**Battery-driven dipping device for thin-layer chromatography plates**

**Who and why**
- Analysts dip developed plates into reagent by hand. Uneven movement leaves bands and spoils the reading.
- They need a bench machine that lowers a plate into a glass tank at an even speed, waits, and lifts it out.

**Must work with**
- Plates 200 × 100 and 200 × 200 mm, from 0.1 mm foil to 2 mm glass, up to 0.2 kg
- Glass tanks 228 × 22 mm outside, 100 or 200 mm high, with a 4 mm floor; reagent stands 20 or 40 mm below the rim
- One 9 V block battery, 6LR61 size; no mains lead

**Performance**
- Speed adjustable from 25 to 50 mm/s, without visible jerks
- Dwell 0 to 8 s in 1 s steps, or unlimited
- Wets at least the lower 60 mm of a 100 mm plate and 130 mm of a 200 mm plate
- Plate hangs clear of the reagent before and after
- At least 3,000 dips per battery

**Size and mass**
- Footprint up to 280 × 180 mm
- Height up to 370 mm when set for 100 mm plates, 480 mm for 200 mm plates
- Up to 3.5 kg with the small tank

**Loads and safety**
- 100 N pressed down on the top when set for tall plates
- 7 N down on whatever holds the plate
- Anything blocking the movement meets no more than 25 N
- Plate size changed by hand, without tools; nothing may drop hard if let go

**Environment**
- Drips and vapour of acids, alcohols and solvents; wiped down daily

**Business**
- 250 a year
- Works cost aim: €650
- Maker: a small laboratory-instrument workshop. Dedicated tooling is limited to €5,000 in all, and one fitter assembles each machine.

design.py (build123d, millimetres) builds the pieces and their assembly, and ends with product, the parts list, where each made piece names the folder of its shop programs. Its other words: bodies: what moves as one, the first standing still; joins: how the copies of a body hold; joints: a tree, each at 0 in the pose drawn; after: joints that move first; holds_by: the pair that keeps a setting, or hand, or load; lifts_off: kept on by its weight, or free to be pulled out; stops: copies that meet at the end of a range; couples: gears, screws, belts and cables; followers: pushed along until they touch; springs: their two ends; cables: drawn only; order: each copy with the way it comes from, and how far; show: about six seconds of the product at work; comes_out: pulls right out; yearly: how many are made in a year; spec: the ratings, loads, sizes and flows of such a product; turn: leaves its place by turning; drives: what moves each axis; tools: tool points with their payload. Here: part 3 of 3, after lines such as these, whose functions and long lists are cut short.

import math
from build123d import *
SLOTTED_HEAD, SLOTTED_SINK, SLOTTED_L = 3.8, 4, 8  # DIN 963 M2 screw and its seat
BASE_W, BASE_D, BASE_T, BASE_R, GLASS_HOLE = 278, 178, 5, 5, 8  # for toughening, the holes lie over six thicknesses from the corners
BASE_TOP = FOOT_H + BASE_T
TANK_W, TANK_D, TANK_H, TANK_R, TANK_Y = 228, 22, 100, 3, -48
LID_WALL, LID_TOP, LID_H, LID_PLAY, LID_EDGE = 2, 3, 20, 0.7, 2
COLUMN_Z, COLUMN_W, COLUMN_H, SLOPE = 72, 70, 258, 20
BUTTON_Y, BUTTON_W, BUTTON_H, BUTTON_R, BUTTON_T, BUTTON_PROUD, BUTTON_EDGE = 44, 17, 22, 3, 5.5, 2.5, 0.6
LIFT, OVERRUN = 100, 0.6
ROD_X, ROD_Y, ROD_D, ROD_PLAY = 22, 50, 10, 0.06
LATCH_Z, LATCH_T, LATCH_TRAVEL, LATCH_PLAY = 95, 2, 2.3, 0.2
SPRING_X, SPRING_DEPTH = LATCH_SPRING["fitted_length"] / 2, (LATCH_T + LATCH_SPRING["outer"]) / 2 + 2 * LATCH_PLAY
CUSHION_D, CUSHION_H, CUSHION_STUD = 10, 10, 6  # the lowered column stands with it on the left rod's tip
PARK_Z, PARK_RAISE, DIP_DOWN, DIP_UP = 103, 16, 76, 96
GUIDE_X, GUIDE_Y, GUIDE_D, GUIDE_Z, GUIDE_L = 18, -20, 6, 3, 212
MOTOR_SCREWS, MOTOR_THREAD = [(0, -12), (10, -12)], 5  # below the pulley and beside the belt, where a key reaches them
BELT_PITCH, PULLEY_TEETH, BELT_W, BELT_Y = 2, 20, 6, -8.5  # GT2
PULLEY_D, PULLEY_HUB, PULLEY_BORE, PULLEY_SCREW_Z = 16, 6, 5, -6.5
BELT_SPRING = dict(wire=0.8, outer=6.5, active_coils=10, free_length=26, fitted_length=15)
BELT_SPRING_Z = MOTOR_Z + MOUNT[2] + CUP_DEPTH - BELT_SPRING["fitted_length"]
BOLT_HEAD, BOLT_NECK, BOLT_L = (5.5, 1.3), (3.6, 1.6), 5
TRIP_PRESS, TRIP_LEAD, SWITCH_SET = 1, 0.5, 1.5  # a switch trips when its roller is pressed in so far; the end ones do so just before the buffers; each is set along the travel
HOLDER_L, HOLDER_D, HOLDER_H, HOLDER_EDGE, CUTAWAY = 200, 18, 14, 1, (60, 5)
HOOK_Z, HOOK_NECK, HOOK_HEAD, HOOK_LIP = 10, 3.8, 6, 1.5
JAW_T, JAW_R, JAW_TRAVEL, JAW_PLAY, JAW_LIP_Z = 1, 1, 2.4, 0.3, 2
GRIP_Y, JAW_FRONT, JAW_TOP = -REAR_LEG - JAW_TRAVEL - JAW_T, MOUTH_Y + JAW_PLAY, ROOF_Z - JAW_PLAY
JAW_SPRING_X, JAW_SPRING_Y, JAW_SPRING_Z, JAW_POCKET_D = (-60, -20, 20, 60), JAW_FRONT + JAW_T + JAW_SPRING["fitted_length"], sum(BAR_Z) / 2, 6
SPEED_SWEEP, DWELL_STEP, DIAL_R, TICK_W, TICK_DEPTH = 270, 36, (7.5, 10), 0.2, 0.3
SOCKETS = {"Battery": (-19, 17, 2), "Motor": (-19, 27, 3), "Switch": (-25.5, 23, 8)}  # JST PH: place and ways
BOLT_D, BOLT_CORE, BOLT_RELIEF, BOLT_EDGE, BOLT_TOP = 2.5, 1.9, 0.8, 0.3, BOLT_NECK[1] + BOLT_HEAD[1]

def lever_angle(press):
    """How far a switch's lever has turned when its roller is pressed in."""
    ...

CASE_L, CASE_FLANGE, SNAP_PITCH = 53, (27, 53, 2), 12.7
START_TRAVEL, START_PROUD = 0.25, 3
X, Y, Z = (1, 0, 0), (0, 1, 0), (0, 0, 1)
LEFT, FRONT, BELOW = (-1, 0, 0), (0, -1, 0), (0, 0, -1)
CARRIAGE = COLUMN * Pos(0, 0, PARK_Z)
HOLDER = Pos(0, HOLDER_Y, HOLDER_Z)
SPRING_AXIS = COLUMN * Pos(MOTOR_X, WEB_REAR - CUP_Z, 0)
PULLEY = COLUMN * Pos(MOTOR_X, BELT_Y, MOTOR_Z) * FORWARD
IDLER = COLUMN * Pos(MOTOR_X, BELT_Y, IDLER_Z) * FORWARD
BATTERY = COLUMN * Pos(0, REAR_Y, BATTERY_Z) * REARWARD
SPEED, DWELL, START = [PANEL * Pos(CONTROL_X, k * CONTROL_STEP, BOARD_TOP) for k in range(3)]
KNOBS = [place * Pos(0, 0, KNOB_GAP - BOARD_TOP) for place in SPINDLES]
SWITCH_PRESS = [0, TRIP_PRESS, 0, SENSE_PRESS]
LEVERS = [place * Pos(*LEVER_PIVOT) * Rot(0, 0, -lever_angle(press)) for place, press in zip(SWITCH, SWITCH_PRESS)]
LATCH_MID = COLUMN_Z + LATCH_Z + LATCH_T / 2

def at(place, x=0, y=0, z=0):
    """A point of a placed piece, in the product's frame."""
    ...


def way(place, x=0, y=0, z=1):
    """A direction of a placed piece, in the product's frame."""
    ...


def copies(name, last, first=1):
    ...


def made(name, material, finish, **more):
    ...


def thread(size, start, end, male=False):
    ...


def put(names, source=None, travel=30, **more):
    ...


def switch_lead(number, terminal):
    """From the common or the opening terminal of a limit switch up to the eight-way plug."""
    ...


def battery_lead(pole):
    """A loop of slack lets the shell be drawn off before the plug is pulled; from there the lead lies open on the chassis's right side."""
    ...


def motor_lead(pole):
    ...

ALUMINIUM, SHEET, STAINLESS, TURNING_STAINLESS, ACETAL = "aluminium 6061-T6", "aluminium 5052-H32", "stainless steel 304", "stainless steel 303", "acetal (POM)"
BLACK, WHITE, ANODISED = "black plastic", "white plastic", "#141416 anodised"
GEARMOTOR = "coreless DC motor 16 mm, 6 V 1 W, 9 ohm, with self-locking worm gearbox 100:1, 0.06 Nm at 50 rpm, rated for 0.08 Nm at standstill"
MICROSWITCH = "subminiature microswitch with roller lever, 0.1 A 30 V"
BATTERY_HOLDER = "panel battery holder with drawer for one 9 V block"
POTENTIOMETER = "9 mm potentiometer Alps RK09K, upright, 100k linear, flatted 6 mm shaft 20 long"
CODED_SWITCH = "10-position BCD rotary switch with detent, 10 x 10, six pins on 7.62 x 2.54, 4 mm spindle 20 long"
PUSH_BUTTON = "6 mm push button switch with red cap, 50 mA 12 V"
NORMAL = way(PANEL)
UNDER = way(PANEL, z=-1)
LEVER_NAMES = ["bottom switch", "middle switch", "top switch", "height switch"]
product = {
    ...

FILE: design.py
    "pieces": {
        **made("Spacer", "PVC", BLACK), **made("Left rail", "PVC", BLACK), **made("Right rail", "PVC", BLACK),
        **made("Foot block", "PVC", BLACK), **made("Glass pad", ACETAL, BLACK), **made("Support rod", TURNING_STAINLESS, "stainless steel"),
        **made("Lid", "HDPE", "#dfe3e0 plastic"),
        **made("Shell", SHEET, "#1a2060 paint"), **made("Front cover", STAINLESS, "stainless steel"),
        **made("Floor block", ACETAL, BLACK), **made("Chassis", SHEET, "aluminium"), **made("Slide block", ACETAL, WHITE), **made("Head block", ACETAL, WHITE),
        **made("Latch", STAINLESS, "stainless steel"), **made("Latch spring", STAINLESS, "stainless steel"), **made("Latch keeper", ACETAL, WHITE),
        **made("Release button", ACETAL, BLACK), **made("Stop bracket", SHEET, "aluminium"), **made("Stop bar", ALUMINIUM, "aluminium"),
        **made("Damper tube", "aluminium 6063-T6", "aluminium"), **made("Damper piston", ACETAL, WHITE),
        **made("Motor mount", ALUMINIUM, "aluminium"), **made("Drive shaft", TURNING_STAINLESS, "stainless steel"), **made("Shaft sleeve", TURNING_STAINLESS, "stainless steel"),
        **made("Spring seat", ALUMINIUM, "aluminium"), **made("Belt spring", STAINLESS, "stainless steel"),
        **made("Guide rod", TURNING_STAINLESS, "stainless steel"), **made("Idler axle", TURNING_STAINLESS, "stainless steel"), **made("Idler", ALUMINIUM, "aluminium"),
        **made("Nut plate", STAINLESS, "stainless steel"), **made("Carriage", ALUMINIUM, ANODISED), **made("Belt clamp", ALUMINIUM, "aluminium"), **made("Switch cam", "brass C360", "brass"),
        **made("Arm", STAINLESS, "stainless steel"), **made("Hanger bar", SHEET, ANODISED),
        **made("Hanger bolt", TURNING_STAINLESS, "stainless steel", threads=[thread(BOLT_D, (0, 0, -BOLT_RELIEF), (0, 0, -BOLT_L), True)]),
        **made("Holder", ALUMINIUM, ANODISED), **made("Clamp bar", ALUMINIUM, ANODISED), **made("Jaw", STAINLESS, "stainless steel"), **made("Jaw spring", STAINLESS, "stainless steel"),
        **made("Panel plate", SHEET, "aluminium"), **made("Overlay", "PET", WHITE), **made("Knob", ALUMINIUM, ANODISED), **made("Speed knob", ALUMINIUM, ANODISED),
        **made("Board", "FR4", "green plastic"),
        "Base plate": {"bought": "toughened float glass 278 x 178 x 5, cut to +-1, drilled and edges ground before toughening", "material": "glass", "finish": "clear"},
        "Tank": {"bought": "sintered glass dip tank for 200 x 100 plates", "material": "glass", "finish": "clear"},
        "Foot": {"bought": "screw-on rubber foot 15 x 10 with steel washer, M4", "material": "rubber", "finish": "black rubber", "grams": 2},
        "Wire clip": {"bought": "self-adhesive cable clip for 4 mm", "material": "PA6", "finish": WHITE},
        "Notice": {"bought": "self-adhesive polyester label 44 x 30 x 0.3, printed on its back: Before raising or lowering the column, take off the plate, then the tank",
                   "material": "PET", "finish": WHITE},
        "Buffer": {"bought": "rubber buffer ring 5.8 x 11 x 2", "material": "rubber", "finish": "black rubber"},
        "Cushion": {"bought": "rubber buffer 10 x 10 with stud M4 x 6, 55 Shore A", "material": "rubber", "finish": "black rubber", "grams": 2,
                    "threads": [thread(4, (0, 0, CUSHION_H), (0, 0, CUSHION_H + CUSHION_STUD), True)]},
        "Rebound ring": {"bought": "rubber buffer ring 9.7 x 14 x 3, 55 Shore A", "material": "rubber", "finish": "black rubber"},
        "Piston seal": {"bought": "double-acting pneumatic piston seal 20 x 13 x 2.4, low friction, greased", "material": "rubber NBR", "finish": "black rubber"},
        "Bush": {"bought": "flanged polymer plain bearing 6 x 8 x 8, dry running", "material": ACETAL, "finish": "#d9c36a plastic"},
        "Gearmotor": {"bought": GEARMOTOR, "finish": "steel", "grams": 42, "threads": [thread(3, (x, y, 0), (x, y, -MOTOR_THREAD)) for x, y in MOTOR_SCREWS]},
        "Motor shaft": {"bought": GEARMOTOR, "finish": "steel", "grams": 1},
        "Drive pulley": {"bought": "GT2 timing pulley, 20 teeth, 6 mm belt, bore 5", "material": ALUMINIUM, "finish": "aluminium",
                         "threads": [thread(3, (0, PULLEY_D / 2, PULLEY_SCREW_Z), (0, PULLEY_BORE / 2, PULLEY_SCREW_Z))]},
        "Belt": {"bought": "GT2 timing belt, closed, 440 x 6, glass cord", "material": "rubber", "finish": "black rubber"},
        "Bearing inner ring": {"bought": "BEARING 683"}, "Bearing outer ring": {"bought": "BEARING 683"},
        "Main inner ring": {"bought": "BEARING 685"}, "Main outer ring": {"bought": "BEARING 685"},
        "Limit switch": {"bought": MICROSWITCH, "finish": BLACK, "grams": 0.6}, "Switch lever": {"bought": MICROSWITCH, "finish": "stainless steel", "grams": 0.15},
        "Battery case": {"bought": BATTERY_HOLDER, "material": "PA6", "finish": BLACK}, "Battery drawer": {"bought": BATTERY_HOLDER, "material": "PA6", "finish": BLACK},
        "Battery contact": {"bought": BATTERY_HOLDER, "material": "phosphor bronze", "finish": "nickel"},
        "Battery": {"bought": "9 V lithium block battery, 1200 mAh, primary, 6LR61 size", "finish": "steel", "grams": 37},
        "Speed potentiometer": {"bought": POTENTIOMETER, "finish": "green plastic", "grams": 2}, "Speed spindle": {"bought": POTENTIOMETER, "finish": "steel", "grams": 1},
        "Dwell switch": {"bought": CODED_SWITCH, "finish": "grey plastic", "grams": 2}, "Dwell spindle": {"bought": CODED_SWITCH, "finish": "steel", "grams": 1},
        "Start switch": {"bought": PUSH_BUTTON, "finish": BLACK, "grams": 0.4}, "Start button": {"bought": PUSH_BUTTON, "finish": "#e8420f plastic", "grams": 0.6},
        **{f"{name} {part}": {"bought": f"JST PH {ways}-way {part}, 2 A", "material": "PA6", "finish": WHITE} for name, (_, _, ways) in SOCKETS.items() for part in ("socket", "plug")},
        **{name: {"bought": "ISO7380 M3x8", "finish": "stainless steel"} for name in ("Frame screw", "Seat screw", "Bracket screw", "Arm screw")},
        **{name: {"bought": "slotted countersunk screw DIN 963 M2 x 8, A2", "material": STAINLESS, "finish": "stainless steel",
                  "threads": [thread(2, (0, 0, -1), (0, 0, -SLOTTED_L), True)]} for name in ("Jaw screw", "Cover screw", "Hanger screw")},
        **{name: {"bought": size, "finish": "stainless steel"} for name, size in {
            "Rail screw": "ISO4762 M4x45", "Rod screw": "ISO4762 M5x20", "Rod washer": "ISO7089 M5", "Wave washer": "DIN137 M5", "Rod set screw": "ISO4026 M4x5", "Piston screw": "ISO10642 M3x10",
            "Case screw": "ISO7380 M3x10", "Motor screw": "ISO7380 M3x30", "Switch screw": "ISO4762 M2x10", "Pulley screw": "ISO4026 M3x3", "Knob screw": "ISO4026 M3x3", "Idler clip": "DIN6799 2.3",
            "Clamp screw": "ISO7380 M3x16", "Hanger nut": "ISO4032 M2.5", "Panel screw": "ISO10642 M3x10", "Standoff": "STANDOFF M3x10",
            "Board screw": "ISO7380 M3x6", "Battery screw": "ISO7380 M3x6", "Clinch nut": "CLINCH M3",
            "Keeper screw": "ISO10642 M3x20", "Frame dowel": "ISO2338 3x10", "Speed knob screw": "ISO4026 M3x4", "Coupling screw": "ISO4026 M3x3"}.items()},
    },
    "bodies": {
        "base": ["Base plate-1"],
        "column": ["Shell-1", "Notice-1", "Front cover-1", *copies("Case screw", 5), "Floor block-1", "Chassis-1", "Slide block-1", "Head block-1", *copies("Frame screw", 6),
                   *copies("Cover screw", 4), *copies("Frame dowel", 4), "Latch spring-1", "Latch keeper-1", *copies("Keeper screw", 2),
                   "Stop bracket-1", *copies("Bracket screw", 4), "Stop bar-1", "Cushion-1", "Damper tube-1", *copies("Guide rod", 2), *copies("Buffer", 2),
                   "Motor mount-1", *copies("Main outer ring", 2), "Belt spring-1", "Spring seat-1", *copies("Seat screw", 2),
                   "Gearmotor-1", *copies("Motor screw", 2), "Idler axle-1", *copies("Bearing inner ring", 2), "Idler clip-1", "Belt-1",
                   *copies("Limit switch", 4), *copies("Switch screw", 8), *copies("Nut plate", 4), *copies("Wire clip", 3), "Panel plate-1", "Overlay-1", *copies("Panel screw", 3), *copies("Standoff", 4),
                   "Board-1", *copies("Board screw", 4), "Speed potentiometer-1", "Dwell switch-1", "Start switch-1",
                   *[f"{name} {part}-1" for name in SOCKETS for part in ("socket", "plug")],
                   "Battery case-1", *copies("Battery contact", 2), *copies("Clinch nut", 2), *copies("Battery screw", 2)],
        "latch": ["Latch-1", "Release button-1"],
        "carriage": ["Carriage-1", *copies("Bush", 2), "Belt clamp-1", "Clamp screw-1", "Arm-1", *copies("Arm screw", 2), "Switch cam-1",
                     "Hanger bar-1", *copies("Hanger screw", 2), *copies("Hanger bolt", 2), *copies("Hanger nut", 2)],
        "holder": ["Holder-1", "Clamp bar-1", *copies("Jaw screw", 2), *copies("Jaw spring", 4)],
        "jaw": ["Jaw-1"],
        "drive pulley": ["Motor shaft-1", "Drive shaft-1", "Coupling screw-1", *copies("Main inner ring", 2), *copies("Shaft sleeve", 2), "Drive pulley-1", "Pulley screw-1"],
        "idler": ["Idler-1", *copies("Bearing outer ring", 2)],
        "speed knob": ["Speed spindle-1", "Speed knob-1", "Speed knob screw-1"],
        "dwell knob": ["Dwell spindle-1", "Knob-1", "Knob screw-1"],
        "start button": ["Start button-1"],
        "drawer": ["Battery drawer-1", "Battery-1"],
        "lid": ["Lid-1"],
        **{f"{name} lever": [f"Switch lever-{k + 1}"] for k, name in enumerate(LEVER_NAMES)},
    },
    "joins": [
        ["Tank-1", "Base plate-1", "rests"], ["Battery-1", "Battery drawer-1", "rests"], ["Switch cam-1", "Arm-1", "press"],
        ["Overlay-1", "Panel plate-1", "glue"], ["Notice-1", "Shell-1", "glue"], *[[clip, "Chassis-1", "glue"] for clip in copies("Wire clip", 3)],
        *[[pin, f"{block} block-1", "press"] for pin, block in zip(copies("Frame dowel", 4), ("Floor", "Slide", "Slide", "Head"))],
        *[[bush, "Carriage-1", "press"] for bush in copies("Bush", 2)], *[[buffer, "Guide rod-1", "press"] for buffer in copies("Buffer", 2)],
        *[[ring, "Idler-1", "press"] for ring in copies("Bearing outer ring", 2)], *[[ring, "Motor mount-1", "press"] for ring in copies("Main outer ring", 2)],
        *[[ring, "Drive shaft-1", "glue"] for ring in copies("Main inner ring", 2)],  # retaining compound
        ["Damper tube-1", "Stop bar-1", "glue"], ["Rebound ring-1", "Support rod-2", "press"],
        # Standoffs and nuts clinch: the sheet flows into an undercut of their shanks, which is left out
        *[[standoff, "Panel plate-1", "press"] for standoff in copies("Standoff", 4)], *[[nut, "Shell-1", "press"] for nut in copies("Clinch nut", 2)],
        *[[part, "Board-1", "solder"] for part in ("Speed potentiometer-1", "Dwell switch-1", "Start switch-1")],
        *[[f"{name} socket-1", "Board-1", "solder"] for name in SOCKETS],
        *[[f"{name} plug-1", f"{name} socket-1", "press"] for name in SOCKETS],  # they hold by their contacts and a detent, and pull out by hand
        # The set screws, the clamp screw, the piston screw and the hanger's screws and nuts go in with thread locker, which has no join here
    ],

    "joints": [
        {"name": "height", "type": "slide", "on": "base", "moves": "column", "at": [0, ROD_Y, COLUMN_Z], "axis": Z, "range": [0, LIFT + OVERRUN],
         "after": {"release": LATCH_TRAVEL}, "holds_by": ["Latch-1", "Support rod-1"]},  # low it rests on its cushion, high on the latch
        {"name": "release", "type": "slide", "on": "column", "moves": "latch", "at": [0, BUTTON_Y, LATCH_MID], "axis": X, "range": [0, LATCH_TRAVEL]},
        {"name": "dip", "type": "slide", "on": "column", "moves": "carriage", "at": at(CARRIAGE, -GUIDE_X, GUIDE_Y), "axis": Z, "range": [-DIP_DOWN, DIP_UP]},
        {"name": "drive pulley", "type": "hinge", "on": "column", "moves": "drive pulley", "at": at(PULLEY), "axis": FRONT, "holds_by": ["Motor shaft-1", "Gearmotor-1"]},
        {"name": "idler", "type": "hinge", "on": "column", "moves": "idler", "at": at(IDLER), "axis": FRONT},
        {"name": "unhook", "type": "slide", "on": "carriage", "moves": "holder", "at": at(HOLDER, z=HOOK_Z), "axis": Z, "range": [0, HOLDER_H], "comes_out": True},
        {"name": "jaw", "type": "slide", "on": "holder", "moves": "jaw", "at": at(HOLDER, y=JAW_FRONT, z=JAW_SPRING_Z), "axis": Y, "range": [0, JAW_TRAVEL]},
        {"name": "speed", "type": "hinge", "on": "column", "moves": "speed knob", "at": at(SPEED), "axis": UNDER, "range": [-SPEED_SWEEP / 2, SPEED_SWEEP / 2],
         "holds_by": ["Speed spindle-1", "Speed potentiometer-1"]},
        {"name": "dwell", "type": "hinge", "on": "column", "moves": "dwell knob", "at": at(DWELL), "axis": UNDER, "range": [-4 * DWELL_STEP, 5 * DWELL_STEP],
         "holds_by": ["Dwell spindle-1", "Dwell switch-1"]},
        {"name": "start", "type": "slide", "on": "column", "moves": "start button", "at": at(START), "axis": UNDER, "range": [0, START_TRAVEL]},
        {"name": "drawer", "type": "slide", "on": "column", "moves": "drawer", "at": at(BATTERY), "axis": Y, "range": [0, CASE_L], "comes_out": True},
        {"name": "lid", "type": "turn-slide", "on": "base", "moves": "lid", "at": [BASE_W / 2, TANK_Y, BASE_TOP + TANK_H], "axis": Z,
         "range": {"slide": [0, LID_H], "turn": [0, 90]}, "after": {"lid.slide": LID_H}, "comes_out": True, "lifts_off": True},  # it has no pivot: a hand lifts it off and takes it aside
        *[{"name": name, "type": "hinge", "on": "column", "moves": f"{name} lever", "at": at(place), "axis": way(place), "range": [lever_angle(press) - 9, lever_angle(press)]}
          for name, place, press in zip(LEVER_NAMES, LEVERS, SWITCH_PRESS)],
    ],
    "stops": [
        {"joint": "height", "at": 0, "between": ["Cushion-1", "Support rod-1"]}, {"joint": "height", "at": LIFT + OVERRUN, "between": ["Slide block-1", "Rebound ring-1"]},
        {"joint": "release", "at": 0, "between": ["Latch-1", "Support rod-1"]}, {"joint": "release", "at": LATCH_TRAVEL, "between": ["Release button-1", "Slide block-1"]},
        {"joint": "dip", "at": -DIP_DOWN, "between": ["Bush-2", "Buffer-1"]}, {"joint": "dip", "at": DIP_UP, "between": ["Bush-1", "Buffer-2"]},
        {"joint": "unhook", "at": 0, "between": ["Holder-1", "Hanger bolt-1"]},
        {"joint": "jaw", "at": 0, "between": ["Jaw-1", "Clamp bar-1"]}, {"joint": "jaw", "at": JAW_TRAVEL, "between": ["Jaw-1", "Holder-1"]},
    ],
    "couples": [
        {"follows": "drive pulley", "drive": "dip", "ratio": 360 / (BELT_PITCH * PULLEY_TEETH), "between": ["Drive pulley-1", "Belt clamp-1"], "belt": "Belt-1"},
        {"follows": "idler", "drive": "drive pulley", "between": ["Idler-1", "Drive pulley-1"], "belt": "Belt-1"},
    ],
    "followers": [{"joint": name, "between": [f"Switch lever-{k + 1}", "Support rod-1" if k == 3 else "Switch cam-1"], "toward": 1} for k, name in enumerate(LEVER_NAMES)],
    "springs": [
        {"copy": "Latch spring-1", "from": ["latch", [-SPRING_X, BUTTON_Y, LATCH_MID]], "to": ["column", [SPRING_X, BUTTON_Y, LATCH_MID]]},
        {"copy": "Belt spring-1", "from": ["column", at(SPRING_AXIS, z=BELT_SPRING_Z)], "to": ["column", at(SPRING_AXIS, z=BELT_SPRING_Z + BELT_SPRING["fitted_length"])]},
        *[{"copy": f"Jaw spring-{k + 1}", "from": ["holder", at(HOLDER, x, JAW_SPRING_Y, JAW_SPRING_Z)], "to": ["jaw", at(HOLDER, x, JAW_FRONT + JAW_T, JAW_SPRING_Z)]}
          for k, x in enumerate(JAW_SPRING_X)],
    ],
    # 0.06 Nm on a pitch radius of 6.4 mm is 9 N. Through its worm (35 %) the motor gives 29 N an ampere above 0.03 A idle, and needs 0.0555 V an rpm.
    # The heaviest plate and the bushes' friction take 6.2 N, or 0.24 A; 50 mm/s is 75 rpm and needs 6.4 V of the rail's 8.7 V (7.4 V at 9 N), so it holds down to a battery of 6.8 V.
    # The controller cuts the motor at 0.55 A, which is 15 N. With the power off the worm holds the carriage.
    # Its 0.08 Nm at standstill is 12.6 N, against 11 N with the heaviest plate and 7 N on the holder.
    "drives": [{"joint": "dip", "by": ["Gearmotor-1", "Motor shaft-1"], "rated": 9, "peak": 15, "speed": 50, "brake": False}],
    "tools": [{"on": "Holder-1", "at": at(HOLDER, y=GRIP_Y), "payload_kg": 0.2}],
    # Supply: 9 V from the lithium block, 0.02 to 0.18 A running, by the red and black pair to J1, a resettable fuse and a diode.
    # Rail VM, 8.7 V, cut off at 0.55 A (stalled, the motor would draw 0.95 A): the MOSFET bridge Q1 to Q4 (4 A) pulses it down to the 6 V winding
    # of the gearmotor, by the second red and black pair from J2; it shorts the motor to stop it.
    # U2 reads the motor's current at a shunt and its voltage at a divider, and so holds the speed against load and an ageing battery.
    # Rail +3V3, 5 mA running and 3 uA asleep, from U1: controller U2, speed potentiometer, dwell switch and start button, all on the board.
    # Inputs of U2 by J3, each a pair of wires: top switch (green), middle (white), bottom (blue), column height (yellow). No brake, encoder, fan or stop button.
    # Motor, battery case and switches get their leads and plugs on the bench; no lead passes a closed hole, so nothing is soldered in the column.
    "cables": [*[battery_lead(pole) for pole in (0, 1)], *[motor_lead(pole) for pole in (0, 1)], *[switch_lead(k, terminal) for k in range(4) for terminal in (0, 1)]],
    "order": [
        put("Floor block-1"), put("Frame dowel-1", FRONT, 50), put("Chassis-1", FRONT, 55), put(copies("Frame screw", 2), FRONT, 50), put("Idler axle-1", FRONT, 50),
        {"group": "latch", "steps": [put("Slide block-1"), put(copies("Frame dowel", 3, 2), FRONT, 12), put("Latch-1", BELOW, 10), put("Latch spring-1", BELOW, 10),
                                     put("Latch keeper-1", BELOW, 10), put(copies("Keeper screw", 2), BELOW, 25)]},
        put("@latch", Y, 40), put(copies("Frame screw", 4, 3), FRONT, 45),
        {"group": "idler", "steps": [put("Idler-1"), put(["Bearing inner ring-1", "Bearing outer ring-1"], Y, 10), put(["Bearing inner ring-2", "Bearing outer ring-2"], FRONT, 10)]},
        {"group": "carriage", "steps": [put("Carriage-1"), put("Bush-1", Z, 12), put("Bush-2", BELOW, 12)]},
        # The belt is laid round its two loose wheels, and carriage and arm are closed round it, before any of them meets the frame
        {"group": "drive", "steps": [put("@idler"), put("Drive pulley-1", FRONT, 20), put("Belt-1", in_place="wound"), put("@carriage", FRONT, 20),
                                     {"put": ["Belt clamp-1"], "path": [[0, 1.2, 0], [-1.2, 0, 0], [0, 20, 0]]}, put("Clamp screw-1", FRONT, 20),
                                     put("Arm-1", Y, 50), put(copies("Arm screw", 2), Y, 12), put("Switch cam-1", Y, 8)]},
        put("@drive", FRONT, 40), put("Idler clip-1", Z, 15),
        # The gearmotor centres itself in the drive shaft's socket. The motor screws are tightened only when the spring has drawn the belt taut
        {"group": "motor", "steps": [put("Motor mount-1"), put(["Main inner ring-1", "Main outer ring-1"], Y), put("Shaft sleeve-2", Y), put(["Main inner ring-2", "Main outer ring-2"], Y),
                                     put("Drive shaft-1", Y, 45), put("Shaft sleeve-1", FRONT, 22), put(["Gearmotor-1", "Motor shaft-1"], Y, 15), put("Coupling screw-1", Z, 10)]},
        put("@motor", Y, 45), put(copies("Motor screw", 2), FRONT, 40), put("Pulley screw-1", Z, 10),
        put("Belt spring-1", BELOW, 15), {"put": ["Spring seat-1"], "path": [[0, 0, -30], [0, 70, 0]]}, put(copies("Seat screw", 2), FRONT),
        put("Buffer-1", Z, 10), put(copies("Guide rod", 2), Z, 220), put("Buffer-2", Z, 20),
        put("Head block-1", Z), put("Frame dowel-4", Y, 15), put(copies("Frame screw", 6, 5), Y, 15),  # for service, panel and board come off with this block, the overlay unharmed
        *[put([f"Limit switch-{k}", f"Switch lever-{k}"], LEFT) for k in (1, 2, 3)],
        put(["Nut plate-1", "Nut plate-3"], Y, 20), {"put": ["Nut plate-2"], "path": [[0, 0, -12], [0, 20, 0]]},
        put(copies("Switch screw", 6), LEFT, 15), put(copies("Wire clip", 2), LEFT, 15), put("Wire clip-3", X, 15),
        {"group": "stop", "steps": [put("Stop bracket-1"), put(["Limit switch-4", "Switch lever-4"], FRONT, 20), put("Nut plate-4", Y, 10), put(copies("Switch screw", 8, 7), FRONT, 20)]},
        put("@stop", Y, 25), put(copies("Bracket screw", 2), Y, 15),
        {"group": "base", "steps": [put("Base plate-1"), put(copies("Spacer", 4), Z, 10), put(["Left rail-1", "Right rail-1"], Z, 10), put(copies("Foot", 4), BELOW, 10),
                                    put(copies("Rail screw", 4), BELOW, 55), put("Foot block-1", Z, 10), put(copies("Support rod", 2), Z, 15), put("Glass pad-1", BELOW, 10),
                                    put(copies("Rod washer", 2), BELOW, 10), put(copies("Wave washer", 2), BELOW, 10), put(copies("Rod screw", 2), BELOW), put(copies("Rod set screw", 2), Y, 10)]},
        put("@base", BELOW, 240, aside={"Latch-1": [LATCH_TRAVEL, 0, 0]}),
        {"group": "piston", "steps": [put("Damper piston-1"), put("Piston seal-1", Z, 10)]}, put("Rebound ring-1", Z, 15), put("@piston", Z, 15), put("Piston screw-1", Z, 15),
        {"group": "damper", "steps": [put("Stop bar-1"), put("Cushion-1", BELOW, 10), put("Damper tube-1", BELOW, 10)]}, put("@damper", Z, 130), put(copies("Bracket screw", 4, 3), Y, 12),
        {"group": "board", "steps": [put("Board-1"), put(["Speed potentiometer-1", "Speed spindle-1"], NORMAL, 10), put(["Dwell switch-1", "Dwell spindle-1"], NORMAL, 10),
                                     put(["Start switch-1", "Start button-1"], NORMAL, 10), put([f"{name} socket-1" for name in SOCKETS], UNDER, 10)]},
        {"group": "panel", "steps": [put("Panel plate-1"), put(copies("Standoff", 4), NORMAL, 15), put("@board", UNDER), put(copies("Board screw", 4), UNDER, 10)]},
        put("@panel", Z, 40), put(copies("Panel screw", 3), NORMAL, 12), put("Overlay-1", NORMAL, 15), put(["Motor plug-1", "Switch plug-1"], UNDER, 10),
        put(["Speed knob-1", "Knob-1"], NORMAL, 15), *[put(screw, way(place, 0, 1, 0), 6) for screw, place in zip(("Speed knob screw-1", "Knob screw-1"), KNOBS)],
        put("Front cover-1", FRONT, 45), put(["Cover screw-1", "Cover screw-3"], LEFT, 12), put(["Cover screw-2", "Cover screw-4"], X, 12),
        {"group": "shell", "steps": [put("Shell-1"), put(copies("Clinch nut", 2), FRONT, 10), put("Release button-1", X, 10),
                                     put(["Battery case-1", *copies("Battery contact", 2)], Y, 65), put(copies("Battery screw", 2), Y, 10), put("Notice-1", LEFT, 10)]},
        put("Battery plug-1", UNDER, 10),  # on its slack lead, with the shell held just behind the frame
        put("@shell", Y, 80), put(["Case screw-1", "Case screw-3"], LEFT, 12), put(["Case screw-2", "Case screw-4"], X, 12), put("Case screw-5", Y, 12),
        {"group": "drawer", "steps": [put("Battery drawer-1"), put("Battery-1", LEFT, 25)]}, put("@drawer", Y, 60),
        put("Hanger bar-1", FRONT, 10), put(copies("Hanger screw", 2), FRONT, 12), put(copies("Hanger bolt", 2), FRONT, 12), put(copies("Hanger nut", 2), Y, 6),
        # A blade holds the springs down while the jaw goes on
        {"group": "holder", "steps": [put("Clamp bar-1"), put(copies("Jaw spring", 4), FRONT, 15), put("Jaw-1", Z, 15), put("Holder-1", Z, 15), put(copies("Jaw screw", 2), FRONT, 12)]},
        put("Tank-1", Z, 60), put("Lid-1", Z, 25), put("@holder", Z, 20),
    ],
    "show": [
        {"move": {"jaw": JAW_TRAVEL}, "seconds": 0.2}, {"move": {"jaw": 0}, "seconds": 0.2},
        {"move": {"lid.slide": LID_H}, "seconds": 0.3}, {"move": {"lid.turn": 90}, "seconds": 0.5},
        {"move": {"start": START_TRAVEL}, "seconds": 0.2}, {"move": {"start": 0}, "seconds": 0.1},
        {"move": {"dip": TRIP_LEAD - DIP_DOWN}, "seconds": 1.5, "steady": True}, {"move": {"dip": 0}, "seconds": 1.5, "steady": True},
        {"move": {"release": LATCH_TRAVEL}, "seconds": 0.2}, {"move": {"height": LIFT}, "seconds": 1}, {"move": {"release": 0}, "seconds": 0.2},
        {"move": {"dip": DIP_UP - TRIP_LEAD}, "seconds": 2, "steady": True},
    ],
    "spec": {
        "size": [BASE_W, BASE_D, 332],
        "grams": 3200,
        "volts": 9, "watts": 1.6,
        "loads": [{"on": "Holder-1", "newtons": 7, "way": BELOW}, {"joint": "height", "newtons": 100}],
    },
}
